Subject: Standby generator set for outdoor sites

We supply standby power to hospitals, cold stores and pumping stations. We need a diesel generator set in its own weatherproof canopy, which we can sell as one range item, 400 a year.

When the mains fail it must carry 350 kVA at power factor 0.8, 400/230 V, 50 Hz, within 15 seconds, and run for 6 hours at that load without refuelling. It stands outdoors all year, from −15 to 40 °C, and has to meet IP23. Neighbours are close, so we want no more than 75 dB(A) at 7 m.

The plinths allow 5.0 m by 1.9 m, and the planners allow 3.0 m of height with the set running. There is a 1.2 m walkway along each side. Staff must be able to open the set for service within it, and 0.8 m must stay free once it is open. The set travels by lorry and is lifted off complete, with a full tank. The site cranes take 6 tonnes.

On site, cables rise from a trench at one end: two 240 mm² singles for each phase and for the neutral, with M12 lugs. A volt-free start contact and a 230 V, 6 A supply are also there. People must be able to stop the set from outside, but not get at anything live.

The works cost should stay near 48,000 euros. The maker is a medium-sized plant builder with fabrication, machining, coil winding, painting and electrical assembly. It has regular suppliers for castings, forgings, plastic and rubber mouldings, extrusions, pressings, formed and cut stock, and catalogue machinery and electrical components.

Please send us a design that we can put into production.

## Design

**What 350 kVA asks of the engine**

350 kVA at 0.8 is 280 kW. I allow 22 kW for alternator losses and 14 kW for the cooling fan, so the engine must give 316 kW. I buy a complete 14.6-litre V8 that gives 362 kW at 1,500 rpm, where four poles make 50 Hz. Its torque is 362,000 / 157 = 2,300 N m. The electrical side is sized for 600 A, which is 415 kVA, so the engine is meant to be the limit and not the copper.

Other cases also set sizes: a full tank on a bumpy road (2 g), braking on the lorry (0.8 g), and a lift with all fluids aboard.

**One line of machines, with the air going up**

Alternator, engine and radiator stand in one line. Side by side they would not fit 1.9 m: the engine with its charge-air pipes already takes 1.39 m of the 1.5 m between the wall trays.

Air enters through grilles at the alternator end, crosses both machines and is pushed through the radiator into a closed outlet chamber. It leaves through 478 roof slots of 132 x 12, or 0.76 m². Slots 40 wide would give 0.95 m², but a 12.5 mm ball would pass them, which IP23 forbids. The narrow ones choke the air a little, so the 40 °C test must be run with them in place. A bulkhead keeps the hot air out of the engine room.

The silencer, 400 across and 1,380 long, lies crosswise in that chamber. On the roof it would bring the open rain cap above 3.0 m (2,378 + 400 + some 235). Lengthwise, with 50 mm clear at each end, it would make the set just over 5.0 m long.

**Fuel where there is room left**

At 210 g/kWh, 316 kW burns about 79 L/h, so six hours need 475 L. There is no room beside the engine, so the skid is the tank. Inside it measures 2,944 x 1,272 x 205, which is 768 L. The suction pipe stands 20 mm above the floor and leaves about 690 L usable. Floor and top each come from one 3 x 1.5 m sheet. For that reason the skid is 2,960 long and the two overhangs are bolted on.

The 3 mm floor hangs from two baffles and rests on three bearers, 40 x 10. Full and at 2 g it sees about 58 MPa over its longest span of 520 mm. Without the bearers the span would be 1,047 mm and the stress about 234 MPa, which is the yield point of S235.

**Making the alternator**

The cost aim decides this. After the engine the alternator is the dearest unit, and the maker winds coils. I therefore have laminations stamped and wind, varnish and balance in-house.

A second bearing and a coupling would add length and parts. Instead the crankshaft carries one end of the rotor through four 1.5 mm spring-steel discs, on the standard SAE 1 housing and SAE 14 flywheel. One sealed 6316 bearing carries the other end. Eight M16 bolts on a 165 mm circle clamp the discs to the hub; each answers for 2,300 / (8 x 0.0825) = 3.5 kN. At the hub the keyway leaves about 90 mm of the shaft, where torsion is 16 MPa. The air gap is 2 mm.

Slip rings would need brushes replaced, so a small exciter and six rotating diodes feed the field.

**Cooling and growth**

A 915 mm fan blows through the charge-air cooler and the radiator. The radiator is one aluminium weldment. It is fixed at its bottom tank, and its top tank rises on bushes in slots. The silencer's brackets are 1,200 mm apart and grow 1,200 x 12e-6 x 400 K = 5.8 mm; the far one may slide 9 mm outward. Bellows part the silencer from the shaking engine.

**A canopy that opens in 1.2 m**

One wide door a side would sweep the whole walkway and more. Two doors a side, in openings 1,095 wide, swing within about 1.1 m and fold back 175° into sockets.

Walls are folded trays of 2 mm steel, 50 deep. At 400 sets a year, laser and brake need no tools of their own, while pressed or moulded walls would. The grilles are different: 32 a set makes 12,800 a year, which pays for injection moulds for grille and hood. The hood behind each grille catches rain and noise. Foam 40 mm thick lines the cool roof and most of the cool panels that have no grilles; over the bare exhaust pipes and beside the silencer the lining is glass-fibre felt, 25 mm thick. Rain that enters the roof outlet runs out through slots in the deck below.

**Lifting it full**

Slings from the skid would bear on the walls. An inner arch therefore carries two M36 eyes above the roof, for a lifting beam that pulls them straight up. I take 25 kN an eye, 5.1 t together. The beam is 120 x 120 x 5 and the legs stand 155 mm outside the eyes, so it bends with 3.9 kN m. Even if the eye bosses carried nothing, that is 98 MPa at their holes.

**Power out, power in**

Two 120 mm² cables a phase run to a 630 A breaker and 30 x 10 copper bars, and two more to the neutral's bar. One alone, rated at 300 A, would carry only half a phase's full current there, and uneven loads could overheat it unseen by the three-pole breaker. At an 11 mm hole a bar carries 600 / 190 = 3.2 A/mm². The load bars end 60 mm apart in height, and each takes two site lugs back to back on one M12 bolt. For a quick start, the site's 230 V feeds a battery charger and a 1 kW coolant heater. The stop button sits in a dish between the near doors.

**Processes for the rest**

- Adaptor and end shield are iron castings, machined on their registers and seats. The charge-air tanks are sand-cast aluminium, because their flared inside would take many welded pieces.
- Shaft and hub are turned. Skid, brackets and frame plates are cut, folded and welded.
- Engine, radiator and cooler cores, fan, bearing, latches, hinges, breaker, batteries, relays and bellows are bought.

**Order of assembly**

1. Weld, leak-test and paint the skid; bolt on the overhangs.
2. Build the alternator, join it to the engine and lower both on to their mounts.
3. Fit the pipes and the cooling pack, then the guards.
4. Fit the cabinet and lay the cables.
5. Fit exhaust, arch, the two wall panels that carry the bulkhead, bulkhead and silencer.
6. Add the other walls, doors and roof, and test under load.

**Check against the brief**

- 350 kVA: the engine has the power; 362 − 36 leaves 326 kW against 280. That our own alternator holds 400 V at 505 A without overheating isn't shown yet; it takes a winding calculation and a heat run.
- 15 seconds: to be tested.
- 6 hours: met; 690 / 79 = 8.7 h, and 7.7 h at an estimated 90 L/h flat out.
- 40 °C, with an estimated 7 m³/s of air: to be tested. So are −15 °C and 75 dB(A).
- IP23: to be tested. At the roof outlet the widest gaps are the 12 mm slots and, if the tail pipe lies to one side of its hole, 180 − 168 = 12 mm, so a 12.5 mm ball stays out.
- Plinth and height: met; 4.49 m long, 1.70 m over the door sockets, 2.64 m with the rain cap open.
- Walkway: met; an open door stands about 0.19 m off the wall and leaves 1.0 m. The control cabinet's own door reaches 0.37 m out when open, and leaves 0.83 m.
- 6 tonnes: to be weighed. The estimate is 3.9 t dry and 4.7 t full.
- Site cables: met, once the installer has drilled and tapped the two gland plates and added glands and M12 bolts.
- Start contact and supply: met in part; each has its terminals, but their cables come out under the near side, about 1 m from the trench's end, and must be extended to it.
- Outside stop and live parts: met; the button is outside, the doors lock, and covers over 230 and 400 V parts need a tool or the cabinet's key. Behind the locked doors a slipped spanner could short the batteries at the starter and burn someone, so rubber boots cover its 24 V plus stud and the charging alternator's terminal, which is wired straight to it. Heat-shrink sleeves cover the barrels of the lugs on that stud.
- 48,000 euros: not costed; parts and hours must be priced before release. The home-built alternator, the folded canopy and the tank in the skid serve it.

Weak spots, which I accept where I name no change:

- The engine falls 6 kW short of the alternator's full 332 kW.
- Both eyes stand on one line across the set, so the first lift must prove its balance. Before it, the full set must be weighed at its four corners. If its centre of gravity lies over 50 mm off that line, which would tilt it by some 2° (the eyes are an estimated 1.6 m above it), the arch must move, and the doors' post with it, but by less than 0.1 m, or the wider doors would sweep the whole walkway.
- The open alternator doors cover the side grilles and reach 0.37 m past the end. They must be shut when the set runs on load.
- The radiator's flat stays are much stronger in pull than in push. Taken as pinned at its ends, one buckles at about 0.9 kN, and braking with the alternator end forward pushes on them. At 0.8 g the filled cooling pack, an estimated 240 kg, would put some 1.4 kN on each, so the stays must be folded into channels before release.
- The tank has a single skin, so a leak would reach the ground. This stays open: the buyer must tell us whether the sites' rules ask for a second skin or a bund, and the model has neither.

In the model below the arch stands where I first put it. I won't release the set for production until the weighing has settled the arch.

design.py (build123d, millimetres) builds the pieces and their assembly, and ends with product, the parts list, where each made piece names the folder of its shop programs. Its other words: bodies: what moves as one, the first standing still; joins: how the copies of a body hold; joints: a tree, each at 0 in the pose drawn; holds_by: the pair that keeps a setting, or hand, or load; stops: copies that meet at the end of a range; couples: gears, screws, belts and cables; order: each copy with the way it comes from, and how far; show: about six seconds of the product at work; yearly: how many are made in a year; spec: the ratings, loads, sizes and flows of such a product; drives: what moves each axis; tools: tool points with their payload; harnesses: wires and cables with their ends, holds and runs, cut to length. Part 1 of 8:

FILE: design.py
"""Canopied diesel generator set: 415 kVA, 400 V, 50 Hz at 1,500 rpm.

x runs from the intake end to the outlet end, y = 0 is the centre plane, z = 0 the underside of the skid.
"""
import math
from collections import namedtuple

from build123d import *


SIDES = NEAR, FAR = -1, 1
X, Y, Z = Vector(1, 0, 0), Vector(0, 1, 0), Vector(0, 0, 1)
CUT = Mode.SUBTRACT
T, CORNER_GAP = 2, 0.3  # the usual sheet
DRAFT = 1.5
SLIDE_BUSH, SLIDE_SLOT, SLIDE_PLAY = (18, 32, 3), 18.5, 0.4  # where hot parts grow: shank, collar and its height

# Skid
LENGTH, HALF = 4460, 800  # outlet end and width
DECK = 370  # top of the skid
SKID_X0, SKID_X1 = 540, 3500
SKID_T, END_T, RIB_T = 4, 8, 6
RAIL_X0, RAIL_L = SKID_X0 + END_T, SKID_X1 - SKID_X0 - 2 * END_T
WEB_Y, SOLE_Y = 640, 700  # outer faces of a rail's web and of its lower lip
TANK_Y = WEB_Y - SKID_T
TOP_LIP, SOLE_LIP = 48, 45
RAIL_THREADS = ("wall foot", "cabinet foot", "bulkhead foot")  # the fastenings for which a rail's top flange is tapped
RIB_XS = (1275, 1775, 2135, 2692)
SLING_Y, SLING_Z, SLING_D = 720, 205, 80
TOW_X, TOW_Z, TOW_D = 125, 272, 72
INTAKE_GUSSET, OUTLET_GUSSET = (SKID_X0, 25, 6), (LENGTH - SKID_X1, 90, 22)  # length, heel, foot
RAIN_SLOT, RAIN_PITCH = (10, 60), 112  # in the floor under the roof's opening; two staggered rows keep rain from the engine room
RAIN_DRAINS = [(110, s * 5 * RAIN_PITCH) for s in SIDES] + [(900 + 25 * (k % 2), k * RAIN_PITCH / 2) for k in range(-10, 11)]
TANK_FLOOR, TANK_TOP, TANK_T = 46, 254, 3  # upper faces; the floor is level with the foot of the drain's bore
BAFFLE_XS, BAFFLE_TAB, BAFFLE_TAB_YS, BAFFLE_PASS, BAFFLE_PASS_YS = (1500, 2550), 60, (-350, 0, 350), 50, (-525, -175, 175, 525)
BEARER, BEARER_XS = (10, 40), (1025, 2025, 3020)  # under the tank's floor, midway between baffles and ends
DRAIN_X, DRAIN_Z, DRAIN_NOTCH = 650, 58, (593, 686)
OIL_DRAIN, COOLANT_DRAIN, FLOOR_DRAIN = (2900, 310), (3060, 310), (1000, 267)  # in the far rail, above the tank
NIPPLE, NIPPLE_BARB = (16, 3, 40), 18  # a hose nipple's outside, wall and length
NIPPLE_BORE = NIPPLE[0] - 2 * NIPPLE[1]
EARTH_X, EARTH_Z = 1185, 66
FILLER, FILLER_D, FILLER_H, NECK_WALL, NECK_PITCH = (1080, 520), 76, 230, 4, 2
SENDER, SENDER_L, VENT = (1080, 400), 200, (960, 560)
DIP_PIPES = ((2290, 600), (2290, 440))  # suction and return
FUEL_PIPE, DIP_Z0, DIP_Z1 = (12, 1.5), TANK_FLOOR + 20, 325
VENT_PATH, VENT_BEND = [(0, 0, 0), (0, 0, 330), (0, -80, 330), (0, -80, 270)], 25
MOUNT_BOSS, DRAIN_BOSS, SENDER_BOSS, PIPE_BOSS = (50, 16, 20), (40, 24, 16), (64, 42, 16, 50), (32, 12.1, 20, 18)  # outside, bore, length, spigot
CROSS_W, CROSS_H, CROSS_T = 160, 80, 5
ALTERNATOR_FEET, ENGINE_FOOT, RADIATOR_FOOT = (800, 1353), 2400, 3319
MOUNT_Y, MOUNT_D, MOUNT_H = 270, 100, 60
PEDESTAL = (150, 100, 5)
PEDESTAL_Y, PEDESTAL_TOP, PEDESTAL_CAP, ENGINE_MOUNT_H = 350, 609, 12, 91
RADIATOR_BOLT_Y = 595
CABLE_BAR, CABLE_BAR_T, OUTPUT_D = (-458, 340), 3, 17
BATTERY, TRAY_H, TRAY_LIP = (353, 175, 190), 60, 34
POST_DS, BATTERY_POST, POST_Z, CLAMP_STUD, CLAMP_H, BATTERY_LINK_T = (19.5, 17.9), (146, 58), 170, 32, 15, 3  # plus, minus
TRAY_X, TRAY_Y = BATTERY[0] + T + 0.3, BATTERY[1] / 2 + T + 0.2
STRAP_Y, BOOT_WALL = -30, 2  # the strap lies away from the posts
ISOLATOR, ISOLATOR_BRACKET, ISOLATOR_STUD_X, ISOLATOR_SCREW_X = (56, 42), (100, 30, 3), 17, 33  # its body; the channel that carries it

# Canopy
PANEL_DEPTH, RETURN, JAMB_LIP, SILL_LIP = 50, 45, 40, 48
SEAM_IN = 28  # panel bolts, from the outer face
WALL_TOP = 2376
WALL_H = WALL_TOP - DECK
INTAKE_W, DOOR_W, POST_W, NARROW_W = 715, 1095, 265, 330
BAY_W = 2 * DOOR_W + POST_W
POST_X = INTAKE_W + BAY_W / 2
NARROW_X = INTAKE_W + BAY_W
OUTLET_X = NARROW_X + NARROW_W
OUTLET_W = LENGTH - OUTLET_X
END_W = HALF - PANEL_DEPTH
DOOR_Z0, DOOR_Z1 = 570, 2180
DOOR_H, MID_Z = DOOR_Z1 - DOOR_Z0, (DOOR_Z0 + DOOR_Z1) / 2
SILL_H, HEADER_H = DOOR_Z0 - DECK, WALL_TOP - DOOR_Z1
ROOF_OVER, ROOF_RIB = 3, 42
ROOF_SEAMS = (-ROOF_OVER, 1295, 2590, 3480, LENGTH + ROOF_OVER)
DRIP_EDGE = [(0, 43), (-11, 54)]
OUTLET_X0, OUTLET_X1, OUTLET_Y = 3560, 4385, 715  # opening in the roof
OUTLET_SLOT, OUTLET_BAR, OUTLET_RIM = (132, 12), 5, 32  # of its screen; a 12.5 mm ball must not pass
HATCH, HATCH_OPENING, SEAM_TAPE, SEALING_WASHER = 200, 130, (60, 1.2), (14, 1.5)
GASKET_FREE, GASKET_SEAT = 1.5, 1.2  # rubber sheet under the pane and the hatch, and what it is squeezed to
FOAM, FELT, FOAM_MARGIN = 40, 25, 42
RAIL_LINING, NARROW_LINING, OUTLET_LINING, END_LINING = (BAY_W, HEADER_H), (NARROW_W - 20, WALL_H), (OUTLET_W - 20, WALL_H, FELT), (END_W, WALL_H, FELT)  # with their margins
ROOF_LINING, HATCH_LINING = (540, 2 * END_W - 20), (230, END_W - HATCH / 2 - 20, FELT)
GRILLE_W, GRILLE_H, GRILLE_RIM, GRILLE_X, GRILLE_PITCH = 605, 162, 20, 348, 200
GRILLE_ZS = [MID_Z + s * (170 + k * GRILLE_PITCH) for s in (1, -1) for k in range(4)]
MESH_PITCH, MESH_HOLE = 13, 10.4  # across the corners of the diamonds
HOOD_DEPTH = 55
STOP_DISH, STOP_MOUTH, STOP_DEPTH = 138, 102, 40
DEVICE_HOLE = 22.5  # IEC 60947-5-1, for a 22 mm device
LEG_SLOT, LEG_WALL, BEAM_WALL, EYE_BOSS_D, EYE_THREAD = (44, 110), 3, 5, 75, 60
EYE_Y, ARCH_W, ARCH_LEG, ARCH_BEAM, ARCH_Y, ARCH_FOOT_T = 560, 120, 60, 120, 745, 20
BULKHEAD_Y, BULKHEAD_Z, BULKHEAD_TOP = 540, 1900, 2334

# Doors: x from the hinge side of the opening, y inward, z from mid height
HINGE_GAP, LATCH_GAP, DOOR_GAP, DOOR_DEPTH, DOOR_RETURN = 4, 8, 5, 36, 20
RETURN_BACK = 52  # the top and bottom returns stop short of the corners for the brake's punch
BOND_XS, BOND_Z, BOND_BOSS = (-22, 72), 600, (16, 54)  # earth straps: on the wall, on the door
DOOR_SWING = 175
HINGE_Z, HINGE_OUT, HINGE_H, HINGE_SHORT, HINGE_LONG = 667, 15, 62, 33, 61
LATCH_X, LATCH_FACE, LATCH_PLAY, SPINDLE_X, KEY_CYLINDER = 984, -10, 0.5, 23, (18, -46)  # from the middle of the finger recess; the cylinder's diameter and place
FINGER_RECESS, LEVER_L, LEVER_W, LEVER_T, LEVER_GRIP = (33, 82), 49, 20, 9, 9
LATCH_FLOOR, LATCH_WELL, LEVER_PIVOT, LEVER_PIN, SPINDLE_D, SPINDLE_TONGUE = 15, 31, -2, 4, 12, (11, 8)
CAM_W, CAM_T, CAM_KNEE, CAM_BEND, CAM_SLOPE, CAM_TIP = 36, 6, 55, 15, 12, 43
PEG_X, STIFFENER_X, STIFFENER_W, STIFFENER_T = 553, 710, 100, 1.5
WINDOW_X, WINDOW_Z, WINDOW_FRAME, WINDOW_CLEAR, PANE, PANE_ROOM = 392, 342, (350, 272), (248, 170), (268, 190), 2
PANE_T, MOULD_WALL, MOULD_FILLET = 4, 2.5, 1.25
LINING_X0, LINING_X1, LINING_Z, BUMP_PITCH, BUMP_LOW, BUMP_HIGH = 40, 1051, 763, 50, 22, 42

# Engine: origin on the crank's axis, in the face of the flywheel housing
BELL_X, CRANK_Z, FAN_Z = 1720, 840, 1100
SAE1_PILOT, SAE1_CIRCLE = 511.2, 530.2  # SAE J617 housing 1
SAE14_RECESS, SAE14_CIRCLE, SAE14_DEPTH = 466.7, 438.15, 25.4  # SAE J620 flywheel 14
CYLINDER_PITCH, FIRST_CYLINDER, BANK_STAGGER, BLOCK_DECK = 158, 233, 35, 410
BLOCK_X0, BLOCK_X1, FRONT_X = 130, 800, 880
TURBO_X, TURBO_Z, TURBO_FACE = -43, 505, 460
CLEANER_X0, CLEANER_L, CLEANER_Y, CLEANER_Z, CLEANER_D = 230, 470, 220, 792, 268
CHARGE_Y, CHARGE_Z, CHARGE_D = 640, 1432, 114
DUCT_Y, DUCT_D, DUCT_CROSS_X, INLET_MANIFOLD, MANIFOLD_CROSS_X = 296, 70, 660, (185, 470), 745
PULLEY_D, DYNAMO_PULLEY_D, DYNAMO = 200, 86, (270, -170)
FAN_BELTS, DYNAMO_BELT, FAN_FLANGE = (1050, 1072), 1010, 1245
LOOM_SOCKET = (70, -340, -115)
BELL_R, LOOM_X, OIL_SENDER = 282, 60, (428, -392, -42)
COOLANT_SENDER, ACTUATOR, LOOM_FUSE, FUSE_L = (120, -250, 278), (130, 0, 415), (230, 258, 55), 44
SUMP_VALVE, HEATER_PORTS = (850, 120, -315), [(612, 250, -95), (770, 255, 30)]  # the heater's cold and warm side
HEATER_Y, HEATER_D, HEATER_H, HEATER_FOOT, HEATER_INLET = 500, 76, 170, 5, (-70, 60)
STARTER_STUDS, FUEL_PORTS = [(320, 335, 5), (450, 292, -65)], [(570, 460, 45), (490, 460, 45)]  # plus and minus, feed and return
DYNAMO_STUD, DYNAMO_COLLAR = (-168, 20, 30), (22, 5)  # the charging alternator's plus terminal, and the collar round it
PUMP_INLET, THERMOSTAT = (2585, -400, 670), (2690, -190, 1320)
GUARD_X0, GUARD_X1, GUARD_Y, GUARD_FOOT, GUARD_KNEE, GUARD_TOP = 912, 1132, 390, -294, 270, 405
GUARD_SLOPE = (GUARD_Y + GUARD_KNEE) / math.sqrt(2)  # from the crank to the guard's slanted faces
GUARD_LIP, GUARD_ARM = 25, (923, -55)  # its folded edges and its lower bolts

# Alternator
CORE_X, CORE_L, STATOR_D, BORE_D, AIR_GAP = 920, 360, 640, 420, 2
SLOTS, SLOT_W, SLOT_H, SLOT_LIP, WINDING_HEAD = 48, 14, 44, 4, 95
SHELL_X, SHELL_L, SHELL_D, SHELL_T = 700, 750, 675, 5
RING_T, RING_BORE, RING_CIRCLE, FRAME_BAR = 20, 586, 628, (35, 12)
REGISTER_D, REGISTER_L, HALF_SHELL = 604, 6, 179.6  # the recess in each ring that centres adaptor and end shield; degrees of a rolled half
ADAPTOR_X = SHELL_X + SHELL_L
ADAPTOR_L, ADAPTOR_D, FLANGE_T = BELL_X - ADAPTOR_X, 686, 16
ADAPTOR_CONE, ADAPTOR_BORE, BELL_BORE, SPIGOT_L = (300, 38), 590, 486, 5
BELL_SEAT, FRAME_SEAT, SEAT_DEPTH = 280, 328, 3  # radii to which the bolts' seats are turned
SCREEN_X, SCREEN_W, SCREEN_T, SCREEN_PITCH = 1467, 210, 1.5, 15
BEARING_BORE, BEARING_OD, BEARING_B, BEARING_R = 80, 170, 39, 2.1  # 6316, sealed
SHIELD_L = 45
SHIELD_X = SHELL_X - SHIELD_L
BEARING_FLOOR, BEARING_HUB, WAVE_SPRING_H = 10, 60, 6  # the outer ring floats 3 mm each way in its seat
BEARING_X = SHIELD_X + BEARING_FLOOR + WAVE_SPRING_H
SHIELD_REAR = [(105, 0, 3), (108, SHIELD_L - FLANGE_T, 5)]  # its faces that stay as cast
SHIELD_FRONT = [(282, SHIELD_L + SPIGOT_L), (280, SHIELD_L - 4, 3), (108, SHIELD_L - 4, 5), (105, BEARING_HUB)]
POLE_W, SHOE_W, POLE_ROOT, SHOE_ROOT, COIL_BUILD = 130, 230, 107, 165, 40
POLE_WRAP, COIL_OVERHANG = 1, 8
LIFTING_LUGS, LIFTING_LUG_T = [(1215, 30), (SHELL_X + 4, 70)], 15  # x and angle from the top: a pair each side of the centre of gravity, clear of the terminal box
VARISTOR = (25, 8)
DAMPER_D, DAMPER_R, DAMPER_ANGLES, DAMPER_PLATE_T = 10, 196, (-21, -7, 7, 21), 5
DAMPER_L = CORE_L + 2 * DAMPER_PLATE_T + 4
SUPPORT_D, SUPPORT_Y, SUPPORT_OVER = 20, 45, 50  # rods through each pole shoe, which hold the end turns in at speed
SHAFT_X, ROTOR_FAN_X, HUB_X = 480, 1490, 1620
EXCITER_SEAT, ROTOR_SEAT, HUB_SEAT = 70, 120, 100
DISCS, DISC_T, HUB_CIRCLE, HUB_SPIGOT, CLAMP_RING_T = 4, 1.5, 165, 120, 8
DISC_X = BELL_X + SAE14_DEPTH - DISCS * DISC_T
EXCITER_X, EXCITER_L, EXCITER_D, EXCITER_BORE, EXCITER_CIRCLE, EXCITER_SLOTS = 550, 60, 380, 242, 352, 24
EXCITER_POST, EXCITER_POST_CIRCLE, PULLER_D, PULLER_CIRCLE = 56, 368, 14, 120
RECTIFIER_X, RECTIFIER_T, RECTIFIER_D, DIODE_PLATE_T, DIODE_H = SHAFT_X - 10, 10, 236, 10, 24
DIODE_R, DIODE_ANGLES, DIODE_BOLT_ANGLE, EXCITER_LEAD_R = 76, (-40, 0, 40), 64, 107
COIL_FACE = CORE_X - COIL_OVERHANG - COIL_BUILD
LEAD_DISC, LEAD_DISC_SEAT, FIELD_LEAD_D, LASHING_SLOT = (208, 10), 100, 6.5, (12, 5)  # flush with the coils' rear faces
LASHINGS = [((-4, -66), -90), ((-4, -92), -90), ((38, -62), 0), ((76, -54), 15)]  # place and heading; two for each field lead
LEAD_GROOVE_W, LEAD_GROOVE_FLOOR, LEAD_GROOVE_END = 16, 21, COIL_FACE + 8  # the field leads pass under exciter and bearing
LEAD_WINDOW, LEAD_WINDOW_AT = (170, 240), (830, 155)  # the stator leads rise to the terminal box
LEAD_OPENING, LEAD_OPENING_AT = 180, (855, 125)  # in the box's floor
SHIELD_D = SHELL_D - 2 * SCREEN_T - 1  # the rolled cowl slides over it
HUB_D, HUB_FLANGE_D, HUB_FLANGE_T, WEDGE_L = 156, 210, 46, 60
FAN_BACK, FAN_R, BLADES, BLADE_R = (92, 102), 290, 13, 228
GUIDE_X, GUIDE_L, GUIDE_D, GUIDE_EYE, GUIDE_BEND = 1492, 56, RING_BORE - 0.2, BORE_D + 4, 10
COWL_X, COWL_L = 410, 280
SOLE_Z, SOLE_T, CRADLE_T = DECK + MOUNT_H, 16, 12
BOX_X, BOX_L, BOX_Y, BOX_Z, BOX_H = 560, 610, 290, 1190, 341
SADDLE_XS, SADDLE_Y, SADDLE_T, SKIRT = (730, 1130), 250, 15, (3, 120)
TERMINAL_XS, TERMINAL_Y, GLAND_Z = [700 + 60 * k for k in range(8)], -110, 1276
GLAND_PLATE, GLAND_PLATE_T, GLAND_OPENING = (500, 110), 6, (464, 46)
INSULATOR_H, TERMINAL_BOARD_T, BAR_W, BAR_T = 40, 15, 30, 10
LINK_STUDS, STUD_POCKET = [(-30, 0), (30, 0)], 28

# Cooling pack
FAN_D, FAN_TIP_GAP, FAN_GUARD_R, FAN_GUARD_L = 915, 15, 502, 92
SHROUD_RING = (FAN_D + 2 * (FAN_TIP_GAP + T), T, 45)
SHROUD_X, RADIATOR_X, RADIATOR_BACK, RADIATOR_Y = 2955, 3200, 3438, 554
CORE_Z0, CORE_Z1, CORE_T, CORE_HEADER_T = 590, 1770, 130, 6
WATER_TANK, WATER_TANK_X, WATER_TANK_T, WATER_TANK_BEND = (140, 150), 3338, 5, 8
TANK_BEVEL = 26  # the rear corner is folded in two strokes, which keeps the front wall clear of the punch
TANK_FRONT, TANK_BACK = (WATER_TANK_X + s * WATER_TANK[0] / 2 for s in SIDES)
TANK_END_T, TANK_EAR, TANK_BOLTS, CORE_GROWTH = 15, (122, 30), [(-100, 55), (-100, 125)], (-2, 5)  # from the middle of the core's header; the top tank rises 2 mm when hot
WATER_TANK_Y = RADIATOR_Y - TANK_END_T
DIVIDER_Z, DIVIDER_T, DIVIDER_VENT, INLET_HOOD = 1815, 3, (6, 400), (70, 120, 82)  # the expansion room lies above the divider
SHROUD_LIP, SHROUD_SEAL = 24, (12, 2 * RADIATOR_Y - 10, 16)
SHROUD_SEAM = 910  # its two parts are butt welded under the charge cooler
RADIATOR_PAD, RADIATOR_T = 10, 4
COOLER_X, COOLER_T, COOLER_Z, COOLER_H, CHARGE_TANK_H = 3143, 90, 1315, 696, 780
HUMP_X, HUMP_L = 2694, 220
HUMP_PITCH, HUMP_WIRE, CHARGE_CLAMP, T_BOLT = 32, 3, (76, 22), (6, 25, 85)  # the clamps' place and width; their bolt, and how far it stands out each way
CHARGE_TANK_W, CHARGE_TANK_DEPTH, CHARGE_TANK_R, CHARGE_SPIGOT, CHARGE_BORE, CHARGE_WALL = 96, 148, 14, 55, 101.6, 6
CHARGE_OPENING = (CHARGE_TANK_W - 2 * CHARGE_WALL, COOLER_H - 10)
CHARGE_SIDE = [(-50, 388, 16), (-CHARGE_TANK_DEPTH, 240, 90), (-CHARGE_TANK_DEPTH, -322, 66), (-46, -388, 30)]  # the tank seen along x: it slopes to the top and is rounded at the bottom
CHARGE_ROOM = [(-73, 341, 12), (CHARGE_WALL - CHARGE_TANK_DEPTH, 238, 84), (CHARGE_WALL - CHARGE_TANK_DEPTH, -318.5, 60), (-108, -340, 20)]
CHARGE_BOLTS, CHARGE_BOSS, CHARGE_SEAT, CHARGE_SPOT_FACE = [(0, s * 373) for s in SIDES], 27, 66, 30
HORN_PITCH, HORN_ROWS = 28, [  # from the hose on: half width, bottom, top, and how full the section is
    (59, 58, 176, 2), (59.3, 44, 184, 2.2), (59.6, 23, 192, 2.6), (60, -9, 201, 3.2), (60.4, -52, 211, 4.2), (60.8, -103, 222, 5.6), (61.2, -159, 234, 7.5), (61.6, -218, 246, 10)]
CHARGE_MOUTH = (HUMP_X + HUMP_L - COOLER_X, RADIATOR_Y - CHARGE_Y, CHARGE_Z - COOLER_Z)
STAY_FOOT, STAY_HEAD, STAY_W, STAY_T = (2355, 430), (2935, 1896), 60, 6
WATER_D, FILL_D, HOSE_L, HOSE_BORE, NECK_X, TOP_NECK_X = 63.5, 30, 100, 0.975, 3170, 3040  # a free hose's bore, as a share of its spigot
BEAD_H, BEAD_W, BEAD_AT, BRAZE_GAP = 1.5, 8, 5, 0.1  # DIN 71550 bead behind the mouth of each hose spigot
TOP_NECK, BOTTOM_NECK, FILL_NECK = (-100, 1860), (-490, 490), (-495, 1835)
FILL_X, FILL_Z = 2903, 615  # where the fill line meets its branch
WATER_WALL, WATER_BEND, FILL_WALL, FILL_BEND, FILL_BRANCH = 3, 100, 2, 60, 95
FILL_TABS, FILL_TAB_T, FILL_TAB_BOLT = [(BOTTOM_NECK[0], 745), (FILL_NECK[0], 1520)], 3, 30
BLEED_NECK, BLEED_PORT = (-330, 1860), (935, -330, 470)  # the bleed hose, on the top tank and on the thermostat housing
RADIATOR_NECK, WATER_DRAIN, SEAL_Z = (60, 380), (300, 470), DECK + RADIATOR_PAD
NECK_DIP, NECK_VENT, NECK_SEAT, OVERFLOW_DROP = 35, 3, (53, 60), 36  # filling stops at the neck's foot, which leaves 5 L of air
BLEED_ORIFICE, SIGHT_GLASS, SIGHT_THREAD, OVERFLOW_DRAIN = 4, (400, 1875), (24, 1.5), (WATER_TANK_X, 680)
SEAL_TOP = BULKHEAD_Z - 2 * T
CROSS_SEAL, SIDE_SEAL = (OUTLET_X - T - TANK_BACK, 2 * WATER_TANK_Y, 125), (OUTLET_X - T - RADIATOR_BACK, 50, SEAL_TOP - SEAL_Z)

# Exhaust
RISER_Y, RISER_Z, RUN_Y, RUN_Z, EXHAUST_D, LAGGING_D = 590, 1497, 390, 2125, 114.3, 146
LACING_PITCH, LACING_GROOVE = 160, (16, 5)  # wire ties draw the lagging in: width and depth
SMALL_FLANGE, LARGE_FLANGE, PIPE_FLANGE_T = (166, 138), (190, 164), 10  # outside, bolt circle
BELLOWS_X, BELLOWS_L = 2760, 225
EXHAUST_WALL, RISER_BEND, GASKET_T, TURBO_FLANGE, ELBOW = 4, 175, 2, (152, 124), (105, 90, 80)  # the elbow's bend, outside and bore
SILENCER_X, SILENCER_D, SILENCER_L, SILENCER_BRACKET_Y = 3750, 400, 1380, 600
SILENCER_BAFFLE_YS, SILENCER_END_Y = (200, 500), SILENCER_L / 2 - 6  # the gas enters between the baffles, and wool lies behind the outer ones
TAIL_D, TAIL_WALL, TAIL_TOP, BRACKET_T = 168, 3, 2440, 5
BRACKET_FOOT, BRACKET_BOLTS, SILENCER_GROWTH = 78, [(48, -110), (48, 110)], (-9, 2)  # the far bracket slides 6 mm outward when hot
SLEEVE_X, SLEEVE_L, SLEEVE_D = 3300, 240, 200  # lagging that fills the holes of the bulkhead
INLET_X = BELLOWS_X + BELLOWS_L
INLET_L = SILENCER_X - 100 - INLET_X
ELBOW_PATH = [(0, -GASKET_T, 0), (0, TURBO_FACE - RISER_Y, 0), (0, TURBO_FACE - RISER_Y, RISER_Z - GASKET_T - CRANK_Z - TURBO_Z)]

# Cabinet: x from its left side, y from its front, z from its floor
CABINET_X, CABINET_Y, CABINET_W, CABINET_D = 865, -690, 475, 140
POWER_H, CONTROL_H, CONTROL_DOOR_D, CABINET_RETURN = 1023, 465, 18, 28
CABINET_POST_BOLT, CABINET_POST_W, CABINET_POST_WEB = (45, 975), 50, (75, 30)  # the web's depth at foot and head
BREAKER_X, BREAKER_Z, BREAKER, POLE_PITCH, PAD_Z, BAR_POST_H = 285, 515, (140, 110, 255), 45, 113.5, 60
PAD_Y = CABINET_D - T - BAR_POST_H  # the bars lie in the middle of the box, with room for a lug on each face
BAR_PITCH, BAR_L, NEUTRAL_X, RECESS = 80, 140, 90, (190, 177)
BAR_END, LOAD_POST = 15, 130  # bar ends to DIN 43673; the load bars' insulators, above the breaker's pads
LOAD_BAR_W, LOAD_END, LOAD_ROW, LOAD_PITCH, NEUTRAL_CRANK = 40, 20, 750, 60, 50  # one-hole bar ends, form 1 of DIN 43673
LOAD_ZS = [LOAD_ROW + k * LOAD_PITCH for k in range(4)]  # N, L1, L2, L3: one M12 bolt takes two 240 mm2 lugs back to back, whose cables leave sideways over the shorter bars
NEUTRAL_HOLES = [-PAD_Z - BAR_L, -45]  # for the alternator's star point, and for the link to the earth bar
EARTH_BAR_X, EARTH_BAR_STUDS, EARTH_BAR_BOLTS, STUD_SEAT = 50, (300, 180), (340, 260, 220, 140), 16  # neutral link, rail, site's earth, skid
FLOOR_GLANDS = [(NEUTRAL_X + 6, 112), (NEUTRAL_X + 38, 78)] + [(BREAKER_X + k * BAR_PITCH + u, y) for k in (-1, 0, 1) for u, y in ((-26, 78), (6, 112))]
FLOOR_OPENING, FLOOR_PLATE, FLOOR_PLATE_AT = (314, 73), (356, 82), (233, 94.5)
LOAD_OPENING, LOAD_PLATE, LOAD_PLATE_T = (250, 96), (290, 124), 6  # for eight M40 glands, in two rows 52 apart, in the cabinet's side and the intake deck
SENSE_FUSES, SENSE_FUSES_AT = (51, 33, 76), (150, 470)
CONTROLLER_X, CONTROLLER_Z, CONTROLLER, CONTROLLER_CUTOUT = 241, 321, (250, 182), (220, 160)
DISPLAY, DISPLAY_AT = (80, 42), (8, 32)
KEYS = [(-79 + 31.5 * k, -62, 17) for k in range(6)] + [(-79, -19, 13), (78, -19, 15), (-78, 36, 14)] + [(-78 + u, 36 + v, 8) for u, v in ((18, 0), (-18, 0), (0, 18), (0, -18))]
LAMPS = [(52.5, DISPLAY_AT[1] + 10 * k - 15) for k in range(4)]
CONTROLLER_BOARD, REGULATOR_BOARD, BOARD_T, BEZEL_DEPTH, BACK_DEPTH = (210, 152), (100, 150), 1.6, 12, 15.6
PLUGS = {  # on the controller's back: place and pins
    "supply": ((-24, 0), ("0V", "+24V", "STOP", "K FUEL", "K CRANK", "K TRIP", "K ALARM")), "senders": ((28, 0), ("OIL", "COOLANT", "START", "LEVEL")),
    "volts": ((-27, 63), ("N", "", "V1", "", "V2", "", "V3")), "amps": ((22, 63), ("I1", "I2", "I3", "0V"))}
LOCK, BUZZER, CONTROL_HINGE_ZS = (426, 232), (237, 138), (65, 400)
DIN_Z, DIN_L = 180, 400
TIE_BRIDGE_H, DOOR_LOOM_Z, RAIL_LOOM_Z = 5, 31, 100  # the loom's height over the controller's middle and the rail's
LOOM_HOLE, LOOM_HOLES, SITE_TIE_Y, SITE_TIE_ZS = 66, [(205, 90), (375, 90)], 55, (860, 260)
LOOM_GLAND, SITE_SLOT, SMALL_GLANDS, SIGNAL_D, CLIP_H = (140, 655), (295, 21), [(452, 110), (422, 110), (437, 150)], 7, 6.5
CABLE_SLOT, WAY, FIRST_WAY = (100, 30), 6.5, -40  # the pitch of the terminals on the rail
SITE_WAYS = [(-33, 14), (-11, 14), (11, 14), (33, 12)]  # in the slot's grommet: three site cables and the earth bond
RAIL_ROW = {  # width, height, depth, nose, shoulder and ways; first place, pitch and count
    "Battery charger": ((40, 125, 113, 110, 100, 1), -165, 0, 1), "Miniature breaker": ((17.8, 85, 68, 45, 44, 1), -130, 18, 5),
    **{name: ((ways * WAY - 0.3, 47.7, 42, 33, 31.5, ways), FIRST_WAY + (before + (ways - 1) / 2) * WAY, step * WAY, count)
       for name, ways, before, step, count in (("Rail terminal", 7, 0, 7, 3), ("Mains terminal", 2, 21, 4, 2), ("Earth terminal", 1, 23, 1, 2))},
    "Relay": ((6.2, 90, 76, 60, 50, 1), 141, 12, 4)}
SLOT_X, SLOT_Y = CABINET_X + SITE_SLOT[0], CABINET_Y + SITE_SLOT[1]
TAB_ZS, TAB_T = (898, 935, 972), 3
LOCK_GRIP, LOCK_CAM_T = 22, 3

# Flange bolts and nuts: pitch, across flats, head height, flange
THREADS = {5: (0.8, 8, 5.4, 11.8), 6: (1, 10, 6.6, 14.2), 8: (1.25, 13, 8.1, 18), 10: (1.5, 15, 9.2, 22.3), 12: (1.75, 16, 11.5, 26.6), 16: (2, 21, 14.4, 35)}
CLINCH_HOLE, CLINCH_SHANK, GLAND_THREAD = 8.7, 0.9, (32, 1.5)
CLEARANCE = {2.9: 3.2, 3: 3.4, 3.5: 4.5, 4.2: 4.5, 4.8: 5.5, 5: 5.5, 6: 6.6, 6.3: 7, 8: 9, 10: 11, 12: 13.5, 16: 17.5}


# ---------------------------------------------------------------- features

def spot(axis, u, v, w):
    """The point at w along an axis; u and v are the other two of x, y, z in their order."""
    return Vector({"X": (w, u, v), "Y": (u, w, v), "Z": (u, v, w)}[axis])


def across(axis, w):
    return {"X": Plane.YZ.offset(w), "Y": Plane.XZ.offset(-w), "Z": Plane.XY.offset(w)}[axis]


def at_angles(radius, angles):
    return [(radius * math.cos(math.radians(a)), radius * math.sin(math.radians(a))) for a in angles]


def around(circle, count, start=0):
    return at_angles(circle / 2, [start + 360 * k / count for k in range(count)])


def corners(u, v, at=(0, 0)):
    return [(at[0] + a * u, at[1] + b * v) for a in SIDES for b in SIDES]


def route(points, radii, closed=False):
    """Straight lines through the points, each corner rounded by its radius."""
    points, stops = [Vector(p) for p in points], []
    for k, (p, r) in enumerate(zip(points, radii)):
        if not r or not closed and k in (0, len(points) - 1):
            stops.append([p])
            continue
        a, b = (points[k - 1] - p).normalized(), (points[(k + 1) % len(points)] - p).normalized()
        half = math.radians(a.get_angle(b)) / 2
        stops.append([p + a * (r / math.tan(half)), p + (a + b).normalized() * (r / math.sin(half) - r), p + b * (r / math.tan(half))])
    edges = []
    for here, onward in zip(stops, stops[1:] + stops[:1] * closed):
        if len(here) == 3:
            edges.append(Edge.make_three_point_arc(*here))
        if (onward[0] - here[-1]).length > 1e-6:
            edges.append(Edge.make_line(here[-1], onward[0]))
    return Wire(edges)


def outline(*points):
    """A sketch through (u, v) or (u, v, corner radius)."""
    return Face(route([p[:2] for p in points], [p[2] if len(p) > 2 else 0 for p in points], closed=True))


def symmetric(*points):
    return outline(*points, *[(-p[0], *p[1:]) for p in points[::-1] if p[0]])


def rect(w, h, r=0, at=(0, 0)):
    return outline(*[(at[0] + a * w / 2, at[1] + b * h / 2, r) for a, b in ((-1, -1), (1, -1), (1, 1), (-1, 1))])


def oblong(w, h, at=(0, 0)):
    return rect(w, h, min(w, h) / 2, at)


def discs(d, places=((0, 0),)):
    return [Face(Wire.make_circle(d / 2, Plane((u, v, 0)))) for u, v in places]


def polar(sketch, count, start=0):
    return [sketch.rotate(Axis.Z, start + 360 * k / count) for k in range(count)]


def pad(sketches, axis, start, end, mode=Mode.ADD, at=Location()):
    """Extrudes sketches along an axis."""
    sketches = sketches if isinstance(sketches, list) else [sketches]
    place = at * across(axis, start).location
    way = (at * Pos(spot(axis, 0, 0, end - start))).position - at.position
    add([Solid.extrude(place * s, way) for s in sketches], mode=mode)


def block(x0, x1, y0, y1, z0, z1, r=0, mode=Mode.ADD, at=Location()):
    pad(rect(abs(x1 - x0), abs(y1 - y0), r, ((x0 + x1) / 2, (y0 + y1) / 2)), "Z", z0, z1, mode, at)


def ring(d, bore, axis, start, end, at=(0, 0), mode=Mode.ADD):
    outer = discs(d, [at])[0]
    pad(outer - discs(bore, [at])[0] if bore else outer, axis, start, end, mode)


def turned(axis, *profile, at=(0, 0), mode=Mode.ADD):
    """Revolves a profile of (radius, length) or (radius, length, corner radius)."""
    wire = route([spot(axis, at[0] + p[0], at[1], p[1]) for p in profile], [p[2] if len(p) > 2 else 0 for p in profile], closed=True)
    revolve(Face(wire), Axis(spot(axis, *at, 0), spot(axis, 0, 0, 1)), mode=mode)


def fuel_line(points, radius, d):
    """A thin pipe of the engine's; its section is drawn as a hexagon"""
    add(Solid.sweep(Plane(points[0], z_dir=Vector(points[1]) - Vector(points[0])) * hexagon(0.9 * d), route(points, [radius] * len(points))))


def pipe(points, radius, d, wall=0, mode=Mode.ADD):
    path = route(points, [radius] * len(points))
    mouth = Plane(points[0], z_dir=Vector(points[1]) - Vector(points[0]))
    bore = [Wire.make_circle(d / 2 - wall, mouth)] if wall else []
    add(Solid.sweep(Face(Wire.make_circle(d / 2, mouth), bore), path), mode=mode)


def strip(points, t):
    """The section of a folded sheet: the points lie on one face, the metal on their right; bends have radius t inside."""
    points = [Vector(p) for p in points]
    normals = [(b - a).normalized().cross(Z) for a, b in zip(points, points[1:])]
    face, back = [], []
    for p, m, n in zip(points, normals[:1] + normals, normals + normals[-1:]):
        q, turn = p + (m + n) * (t / (1 + m.dot(n))), m.cross(n).Z
        radii = (0, 0) if abs(turn) < 1e-9 else (2 * t, t) if turn < 0 else (t, 2 * t)
        face.append((p.X, p.Y, radii[0]))
        back.append((q.X, q.Y, radii[1]))
    return outline(*face, *back[::-1])


def flange(a, b, into, up, legs, t=T, reliefs=(True, True), closed=False):
    """Folds the edge a-b of a plate's outer face toward up. legs: the outer face's corners, as (into, up). closed: past its reliefs the first leg widens again and shuts a box's corner."""
    a, b, relief = Vector(a), Vector(b), 2.5 * t
    along = (b - a).normalized()
    first, last = a + along * relief * reliefs[0], b - along * relief * reliefs[1]
    carried = lambda sketch, p, q: Solid.extrude(Plane(p, x_dir=into, z_dir=into.cross(up)) * sketch, q - p)
    folded = [carried(strip([(relief, 0), (0, 0), *legs], t), first, last)]
    if closed:
        top = legs[0][1] - relief * (len(legs) > 1)
        wing = rect(t, top - relief, at=(t / 2, (top + relief) / 2))
        folded += [carried(wing, p, end - along * s * (t + CORNER_GAP)) for p, end, s, relieved in zip((first, last), (a, b), SIDES, reliefs) if relieved]
    add(carried(rect(relief, t, at=(relief / 2, t / 2)), a, b), mode=CUT)
    add(folded)


def tray(axis, w, way, u0, u1, v0, v1, left=None, right=None, low=None, high=None, t=T):
    """A sheet with its outer face at w, and the edges that have legs folded the given way along the axis."""
    pad(rect(u1 - u0, v1 - v0, at=((u0 + u1) / 2, (v0 + v1) / 2)), axis, w, w + way * t)
    edges = ((left, (u0, v0), (u0, v1), (1, 0)), (right, (u1, v0), (u1, v1), (-1, 0)), (low, (u0, v0), (u1, v0), (0, 1)), (high, (u0, v1), (u1, v1), (0, -1)))
    for legs, a, b, into in edges:
        if legs:
            beside = (low, high) if into[0] else (left, right)
            flange(spot(axis, *a, w), spot(axis, *b, w), spot(axis, *into, 0), spot(axis, 0, 0, way), legs, t, [bool(e) for e in beside], closed=True)


def tapered(sketches, axis, start, end, angle=DRAFT, mode=Mode.ADD):
    """Extrudes sketches with draft: they shrink toward the end."""
    for sketch in sketches if isinstance(sketches, list) else [sketches]:
        way = spot(axis, 0, 0, end - start)
        smaller = sketch.outer_wire().offset_2d(-way.length * math.tan(math.radians(angle)), Kind.INTERSECTION)
        add(Solid.make_loft([across(axis, start) * sketch.outer_wire(), across(axis, end) * smaller], ruled=True), mode=mode)


def mould_hollow(sketch, start, floor):
    """Cuts a room with draft along y; its floor is rounded into its walls."""
    with BuildPart() as room:
        tapered(sketch, "Y", start, floor)
        fillet(room.edges().group_by(Axis.Y)[-1 if floor > start else 0], MOULD_FILLET)
    add(room.part, mode=CUT)


def cones(d, places, axis, start, end, angle=DRAFT, mode=Mode.ADD):
    """Round bosses or holes with draft, d across at the start."""
    way = spot(axis, 0, 0, end - start)
    add([Solid.make_cone(d / 2, d / 2 - way.length * math.tan(math.radians(angle)), way.length, Plane(spot(axis, *p, start), z_dir=way)) for p in places], mode=mode)


def hose_bead(mouth, inward, d):
    """Keeps a clamped hose on its cast spigot."""
    a, b, c, e = ((d / 2 - below, BEAD_AT + s * BEAD_W / 2) for below, s in ((0, -1), (0, 1), (0.5, 1), (0.5, -1)))
    section = Face(Wire([Edge.make_three_point_arc(a, (d / 2 + BEAD_H, BEAD_AT), b), *Wire.make_polygon([b, c, e, a], close=False).edges()]))
    add(facing(mouth, inward) * Solid.revolve(Plane.XZ * section, 360, Axis.Z))


def half_shell(d, t, length, turn=0):
    """Rolled about x, from the top round the near side; a gap is left at both seams."""
    revolve(Rot(turn + (180 - HALF_SHELL) / 2, 0, 0) * (Plane.XZ * rect(length, t, at=(length / 2, (d - t) / 2))), Axis.X, HALF_SHELL)


def hexagon(flats, at=(0, 0)):
    return outline(*[(at[0] + u, at[1] + v) for u, v in around(flats / math.cos(math.pi / 6), 6)])


def point(place, *p):
    return (place * Pos(*p)).position


def heading(place, way):
    return point(place, way) - place.position


# ---------------------------------------------------------------- places

def on_wall(side, x, z):
    """On a side wall's outer face, with y pointing inward."""
    return Location((x, side * HALF, z), (0, 0, 0 if side == NEAR else 180))


def on_axis(x, turn=0):
    return Location((x, 0, CRANK_Z), (turn, 0, 0))


def both(x, y, z):
    """On the near side, and turned half round on the far side."""
    return [Pos(x, -y, z), Location((x, y, z), (0, 0, 180))]


def facing(p, way):
    return Plane(p, z_dir=way).location


def bank(side, x=0):
    """A cylinder bank in the engine's frame: z up the bores, y toward the vee."""
    return Pos(x, 0, 0) * Rot(0, 0, 0 if side == NEAR else 180) * Rot(45, 0, 0)


def cylinders(side):
    return [FIRST_CYLINDER + k * CYLINDER_PITCH - (BANK_STAGGER if side == FAR else 0) for k in range(4)]


RAIL_AT = Pos(RAIL_X0, 0, 0)
END_PLATE_AT = [Pos(x, 0, 0) for x in (SKID_X0, SKID_X1 - END_T, SKID_X0 - END_T, SKID_X1)]
INTAKE_END, OUTLET_END = Location(), Location((LENGTH, 0, 0), (0, 0, 180))
CROSS_AT = [Pos(x, 0, DECK) for x in (*ALTERNATOR_FEET, ENGINE_FOOT, RADIATOR_FOOT)]
MOUNT_AT = [Pos(x, s * MOUNT_Y, DECK) for x in ALTERNATOR_FEET for s in SIDES]
RADIATOR_PAD_AT = [Pos(RADIATOR_FOOT, s * RADIATOR_BOLT_Y, DECK) for s in SIDES]
PEDESTAL_AT = [Pos(ENGINE_FOOT, s * PEDESTAL_Y, PEDESTAL_TOP) for s in SIDES]
EARTH_AT = [facing((EARTH_X, -WEB_Y, EARTH_Z), -Y), Pos(ALTERNATOR_FEET[1], 560, DECK),
            Pos(ALTERNATOR_FEET[1] - 28, 312, SOLE_Z + SOLE_T),
            *(facing((CABINET_X + EARTH_BAR_X, CABINET_Y + CABINET_D - T, DECK + z), -Y) for z in EARTH_BAR_STUDS)]  # skid, twice; alternator; cabinet, twice
DRAIN_AT = [facing((DRAIN_X, -WEB_Y, DRAIN_Z), -Y), *(facing(spot("Y", *p, WEB_Y), Y) for p in (COOLANT_DRAIN, OIL_DRAIN, FLOOR_DRAIN))]  # fuel, coolant, oil, the engine room's floor
NIPPLE_AT = [*(facing(spot("Y", *p, TANK_Y), -Y) for p in (OIL_DRAIN, COOLANT_DRAIN)), Pos(*OVERFLOW_DRAIN, DECK)]
HEATER_AT = Pos(ENGINE_FOOT, HEATER_Y, DECK)
ARCH_FOOT_AT = both(POST_X, ARCH_Y - ARCH_LEG / 2, DECK)
BATTERY_TRAY_AT = Pos(1870, 510, TANK_TOP)
BATTERY_AT = [BATTERY_TRAY_AT * Pos(s * (BATTERY[0] / 2 + 0.1), 0, T) for s in SIDES]
PLUS_AT, MINUS_AT = ([p * Pos(s * BATTERY_POST[0], BATTERY_POST[1], POST_Z) for p in BATTERY_AT] for s in SIDES)
LINK_SPAN = (PLUS_AT[1].position - MINUS_AT[0].position).length
ISOLATOR_AT = Pos(2215, 660, 640)  # behind the far engine door, above its sill

INTAKE_AT, NARROW_AT, OUTLET_AT = ({s: Pos(x, s * HALF, DECK) for s in SIDES} for x in (0, NARROW_X, OUTLET_X))
SILL_AT, POST_AT, HEADER_AT = ([on_wall(s, POST_X, z) for s in SIDES] for z in (DECK, MID_Z, DOOR_Z1))
INTAKE_END_AT, OUTLET_END_AT = ([end * Location((0, y, DECK), (0, 0, -90)) for y in (0, END_W)] for end in (INTAKE_END, OUTLET_END))
GRILLE_AT = [on_wall(s, GRILLE_X, z) for s in SIDES for z in GRILLE_ZS] + [p * Pos(END_W / 2, 0, z - DECK) for p in INTAKE_END_AT for z in GRILLE_ZS]
ROOF_AT = [Pos(x, 0, WALL_TOP) for x in ROOF_SEAMS[:4]]
ROOF_SCREEN_AT, HATCH_AT = Pos((OUTLET_X0 + OUTLET_X1) / 2, 0, WALL_TOP + T), Pos(WATER_TANK_X, 0, WALL_TOP + T + GASKET_SEAT)

BULKHEAD_SIDE_AT = [Location((OUTLET_X, 0, (DECK + BULKHEAD_Z) / 2), (turn, 0, 0)) for turn in (180, 0)]
BULKHEAD_HEAD_AT = Pos(OUTLET_X, 0, BULKHEAD_Z)
STOP_AT = POST_AT[0] * Location((0, STOP_DEPTH, 0), (90, 0, 0))

DOORS = {
    "panel door": Pos(INTAKE_W, -HALF, MID_Z),
    "engine door": Location((NARROW_X, -HALF, MID_Z), (0, 180, 0)),
    "far alternator door": Location((INTAKE_W, HALF, MID_Z), (180, 0, 0)),
    "far engine door": Location((NARROW_X, HALF, MID_Z), (0, 0, 180)),
}
DOOR_AT = list(DOORS.values())
HINGE_AT = [d * Pos(0, -HINGE_OUT, s * HINGE_Z) for d in DOOR_AT for s in SIDES]
LATCH_AT, SPINDLE_AT, PEG_AT, SOCKET_AT = ([d * Pos(x, 0, 0) for d in DOOR_AT] for x in (LATCH_X, LATCH_X + SPINDLE_X, PEG_X, -PEG_X))
WINDOW_AT = DOOR_AT[0] * Pos(WINDOW_X, 0, WINDOW_Z)
WALL_BOND_AT, DOOR_BOND_AT = ([Pos(0, 0, -BOND_Z) * d * facing((x, T, 0), Y) for d in DOOR_AT] for x in BOND_XS)

ENGINE_AT = on_axis(BELL_X)
FAN_AT, DYNAMO_AT = Pos(BELL_X + FAN_FLANGE, 0, FAN_Z), ENGINE_AT * Pos(DYNAMO_BELT, *DYNAMO)
DIODE_PLATE_AT = [on_axis(RECTIFIER_X - DIODE_PLATE_T, turn) for turn in (180, 0)]  # plus, minus
VARISTOR_AT = on_axis(RECTIFIER_X) * facing((0, 0, -DIODE_R), -X)
BOX_AT, BOX_LID_AT = Pos(BOX_X, 0, BOX_Z), Pos(BOX_X, 0, BOX_Z + BOX_H)
SADDLE_AT = [Pos(x, 0, BOX_Z) for x in SADDLE_XS]
BOARD_POST_AT = [Pos(x, TERMINAL_Y + y, BOX_Z + T) for x in (670, 1090) for y in (-45, 45)]
TERMINAL_BOARD_AT = Pos(sum(TERMINAL_XS) / 8, TERMINAL_Y, BOX_Z + T + INSULATOR_H)
LINK_AT = [Pos(x + 30, TERMINAL_Y, BOX_Z + T + INSULATOR_H + TERMINAL_BOARD_T) for x in TERMINAL_XS[::2]]
GLAND_PLATE_AT = Pos(sum(TERMINAL_XS) / 8, -BOX_Y, GLAND_Z) * Rot(90, 0, 0)
REGULATOR_AT = Location((BOX_X + 12, 120, BOX_Z + 180), (0, 90, 0))

SHROUD_AT = Pos(SHROUD_X, 0, FAN_Z)
FAN_GUARD_AT = [SHROUD_AT * Rot(turn, 0, 0) for turn in (180, 0)]
RADIATOR_SIDE_AT = both(RADIATOR_FOOT, RADIATOR_Y, DECK + RADIATOR_PAD)
WATER_TANK_AT = [Pos(WATER_TANK_X, 0, CORE_Z1), Location((WATER_TANK_X, 0, CORE_Z0), (180, 0, 0))]  # top, bottom; z points away from the core
TANK_NIPPLE_AT = [facing((TANK_FRONT, *p), -X) for p in (BLEED_NECK, WATER_DRAIN)]
RADIATOR_NECK_AT = WATER_TANK_AT[0] * Pos(0, 0, WATER_TANK[1])
OVERFLOW_AT = RADIATOR_NECK_AT * facing((0, NECK_SEAT[0] / 2, RADIATOR_NECK[1] - OVERFLOW_DROP), Y)
DIVIDER_AT = Pos(WATER_TANK_X, 0, DIVIDER_Z)
CHARGE_TANK_AT = {s: Pos(COOLER_X, s * RADIATOR_Y, COOLER_Z) for s in SIDES}
HUMP_AT = [facing((HUMP_X + HUMP_L / 2, s * CHARGE_Y, CHARGE_Z), X) for s in SIDES]
WATER_HOSE_AT = [facing(Vector(PUMP_INLET) - Z * 5, Z), facing((NECK_X - 5, *BOTTOM_NECK), X), facing(Vector(THERMOSTAT) + Z * 5, Z), facing((TOP_NECK_X - 5, *TOP_NECK), X)]
FILL_HOSE_AT = [facing((FILL_X, BOTTOM_NECK[0], FILL_Z), Z), facing((NECK_X - 5, *FILL_NECK), X)]
FILL_TAB_AT = [Pos(SHROUD_X, *p) for p in FILL_TABS]

ELBOW_AT = both(BELL_X + TURBO_X, TURBO_FACE, CRANK_Z + TURBO_Z)
RISER_AT = [Pos(BELL_X + TURBO_X, s * RISER_Y, RISER_Z) for s in SIDES]
BELLOWS_AT = [Pos(BELLOWS_X, s * RUN_Y, RUN_Z) for s in SIDES]
SILENCER_AT = Pos(SILENCER_X, 0, RUN_Z)
SILENCER_BRACKET_AT = [Location((OUTLET_X, s * SILENCER_BRACKET_Y, RUN_Z), (turn, 0, 0)) for s, turn in zip(SIDES, (180, 0))]
RAIN_CAP_AT = Pos(SILENCER_X, 0, TAIL_TOP)
RAIN_PIVOT = (-TAIL_D / 2 - 22, 12)

CABINET_AT = Pos(CABINET_X, CABINET_Y, DECK)
CABINET_POST_AT = Pos(ALTERNATOR_FEET[0] + CROSS_W / 2, CABINET_Y + CABINET_D, DECK)
CONTROL_AT = CABINET_AT * Pos(0, 0, POWER_H)
BREAKER_AT = CABINET_AT * Pos(BREAKER_X, CABINET_D - T, BREAKER_Z)
BAR_AT = {(k, s): CABINET_AT * Pos(BREAKER_X + k * POLE_PITCH, PAD_Y - BAR_T / 2, BREAKER_Z + s * PAD_Z) * Rot(90 - 90 * s, 0, 180 * (k < 0)) for s in SIDES for k in (-1, 0, 1)}
NEUTRAL_POST_AT = [CABINET_AT * Location((NEUTRAL_X, CABINET_D - T, BREAKER_Z + s * 150), (90, 0, 0)) for s in SIDES]
LOAD_POST_AT = [CABINET_AT * Location((BREAKER_X + k * BAR_PITCH, CABINET_D - T, BREAKER_Z + PAD_Z + LOAD_POST), (90, 0, 0)) for k in (-1, 0, 1)]
LOAD_PLATE_AT = [CABINET_AT * Plane((0, PAD_Y - BAR_T / 2, sum(LOAD_ZS) / 4), x_dir=Z, z_dir=-X).location, Pos(305, -543, DECK)]
FUSES_AT = CABINET_AT * Pos(SENSE_FUSES_AT[0], CABINET_D - T, SENSE_FUSES_AT[1])
NEUTRAL_AT = CABINET_AT * Pos(NEUTRAL_X, PAD_Y - BAR_T / 2, BREAKER_Z)
EARTH_BAR_AT = CABINET_AT * Pos(EARTH_BAR_X, CABINET_D - T - STUD_SEAT, 0)
FLOOR_AT = CABINET_AT * Pos(*FLOOR_PLATE_AT, T)
TRANSFORMER_AT = [CABINET_AT * Pos(BREAKER_X + k * BAR_PITCH, PAD_Y - BAR_T / 2, BREAKER_Z + PAD_Z + 75) for k in (-1, 0, 1)]
TAB_AT = [CABINET_AT * Pos(CABINET_W - 36, CABINET_D, z) for z in TAB_ZS]
CONTROLLER_AT = CONTROL_AT * Pos(CONTROLLER_X, 0, CONTROLLER_Z)
LOCK_AT = CONTROL_AT * Pos(LOCK[0], 0, LOCK[1])
CONTROL_HINGE_AT = [CONTROL_AT * Pos(-6, -2, z) for z in CONTROL_HINGE_ZS]
DIN_AT = CONTROL_AT * Pos(CABINET_W / 2, CABINET_D - T, DIN_Z)
TIE_BRIDGE_AT = [CONTROLLER_AT * Location((-145, T, DOOR_LOOM_Z), (-90, 0, 0)), DIN_AT * Location((-150, 0, RAIL_LOOM_Z), (90, 0, 0))]  # at both sides of the hinge
TIE_BRIDGE_AT += [CABINET_AT * Plane((CABINET_W - T, SITE_TIE_Y, z), x_dir=Z, z_dir=-X).location for z in SITE_TIE_ZS]  # take the pull of the site's cables


# ---------------------------------------------------------------- fastenings

# spots: where each head bears, and the way its shank points
Screws = namedtuple("Screws", "kind d length grip nut spots")
HOT_BOLT, HOT_NUT, BAR_BOLT, BAR_NUT = "Exhaust bolt", "Exhaust nut", "Bar bolt", "Bar nut"
NUTS, SELF_TAPPING = {"Bolt": "Nut", HOT_BOLT: HOT_NUT, BAR_BOLT: BAR_NUT}, ("Tapping screw", "Roofing screw")


def row(places, axis, w, way, points):
    places = places if isinstance(places, list) else [places]
    return [(point(p, spot(axis, u, v, w)), heading(p, spot(axis, 0, 0, way))) for p in places for u, v in points]


def bolted(d, length, grip, *rows, kind="Bolt"):
    return Screws(kind, d, length, grip, "loose", sum(rows, []))


def screwed(d, length, grip, *rows, kind="Bolt"):
    return Screws(kind, d, length, grip, None, sum(rows, []))


def clinched(length, cover, *rows, kind="Bolt"):
    """M6 through a cover of that thickness, into a clinch nut behind the sheet."""
    return Screws(kind, 6, length, cover + T - CLINCH_SHANK, "clinch", sum(rows, []))


def captive(length, grip, *rows):
    """M8 into a nut that is welded where no spanner reaches."""
    return Screws("Bolt", 8, length, grip, "weld", sum(rows, []))


def into_plate(*rows):
    """M8 through a sheet, into a thread in 4 mm plate."""
    return screwed(8, 16, T, *rows)


def tapping(d, length, grip, *rows):
    return screwed(d, length, grip, *rows, kind="Tapping screw")


def roofing(*rows):
    """Self-tapping, with a sealing washer under the head."""
    return screwed(6.3, 16, T, *rows, kind="Roofing screw")


HERE, ENDS = Location(), [INTAKE_END, OUTLET_END]
BUSH_OVER = SLIDE_PLAY + SLIDE_BUSH[2]
SEAM_Y = HALF - SEAM_IN
SEAM_ZS = [DECK + 103 + 600 * k for k in range(4)]
END_BOLTS = [(SEAM_IN, s * (END_W / 2 + k * 225)) for s in SIDES for k in SIDES]
BASE_BOLT_XS = [90, 440, 640, *(POST_X + s * u for s in SIDES for u in (240, 700, 1125)), 3250, 3400, 3600, 3980, 4360]
ROOF_BOLT_XS = [90, 640, *(POST_X + s * u for s in SIDES for u in (190, 560, 740, 1125)), 3400, 3600, 3980, 4360]
JAMB_BOLTS = [(s * SEAM_Y, z) for s in SIDES for z in (DECK + 55, DOOR_Z0 - 55, DOOR_Z1 + 55, WALL_TOP - 55)]
GRILLE_SCREWS = [(s * (GRILLE_W - GRILLE_RIM) / 2, 0) for s in SIDES]
STOP_SCREWS, WINDOW_SCREWS = corners(50, 50), corners(155, 116)
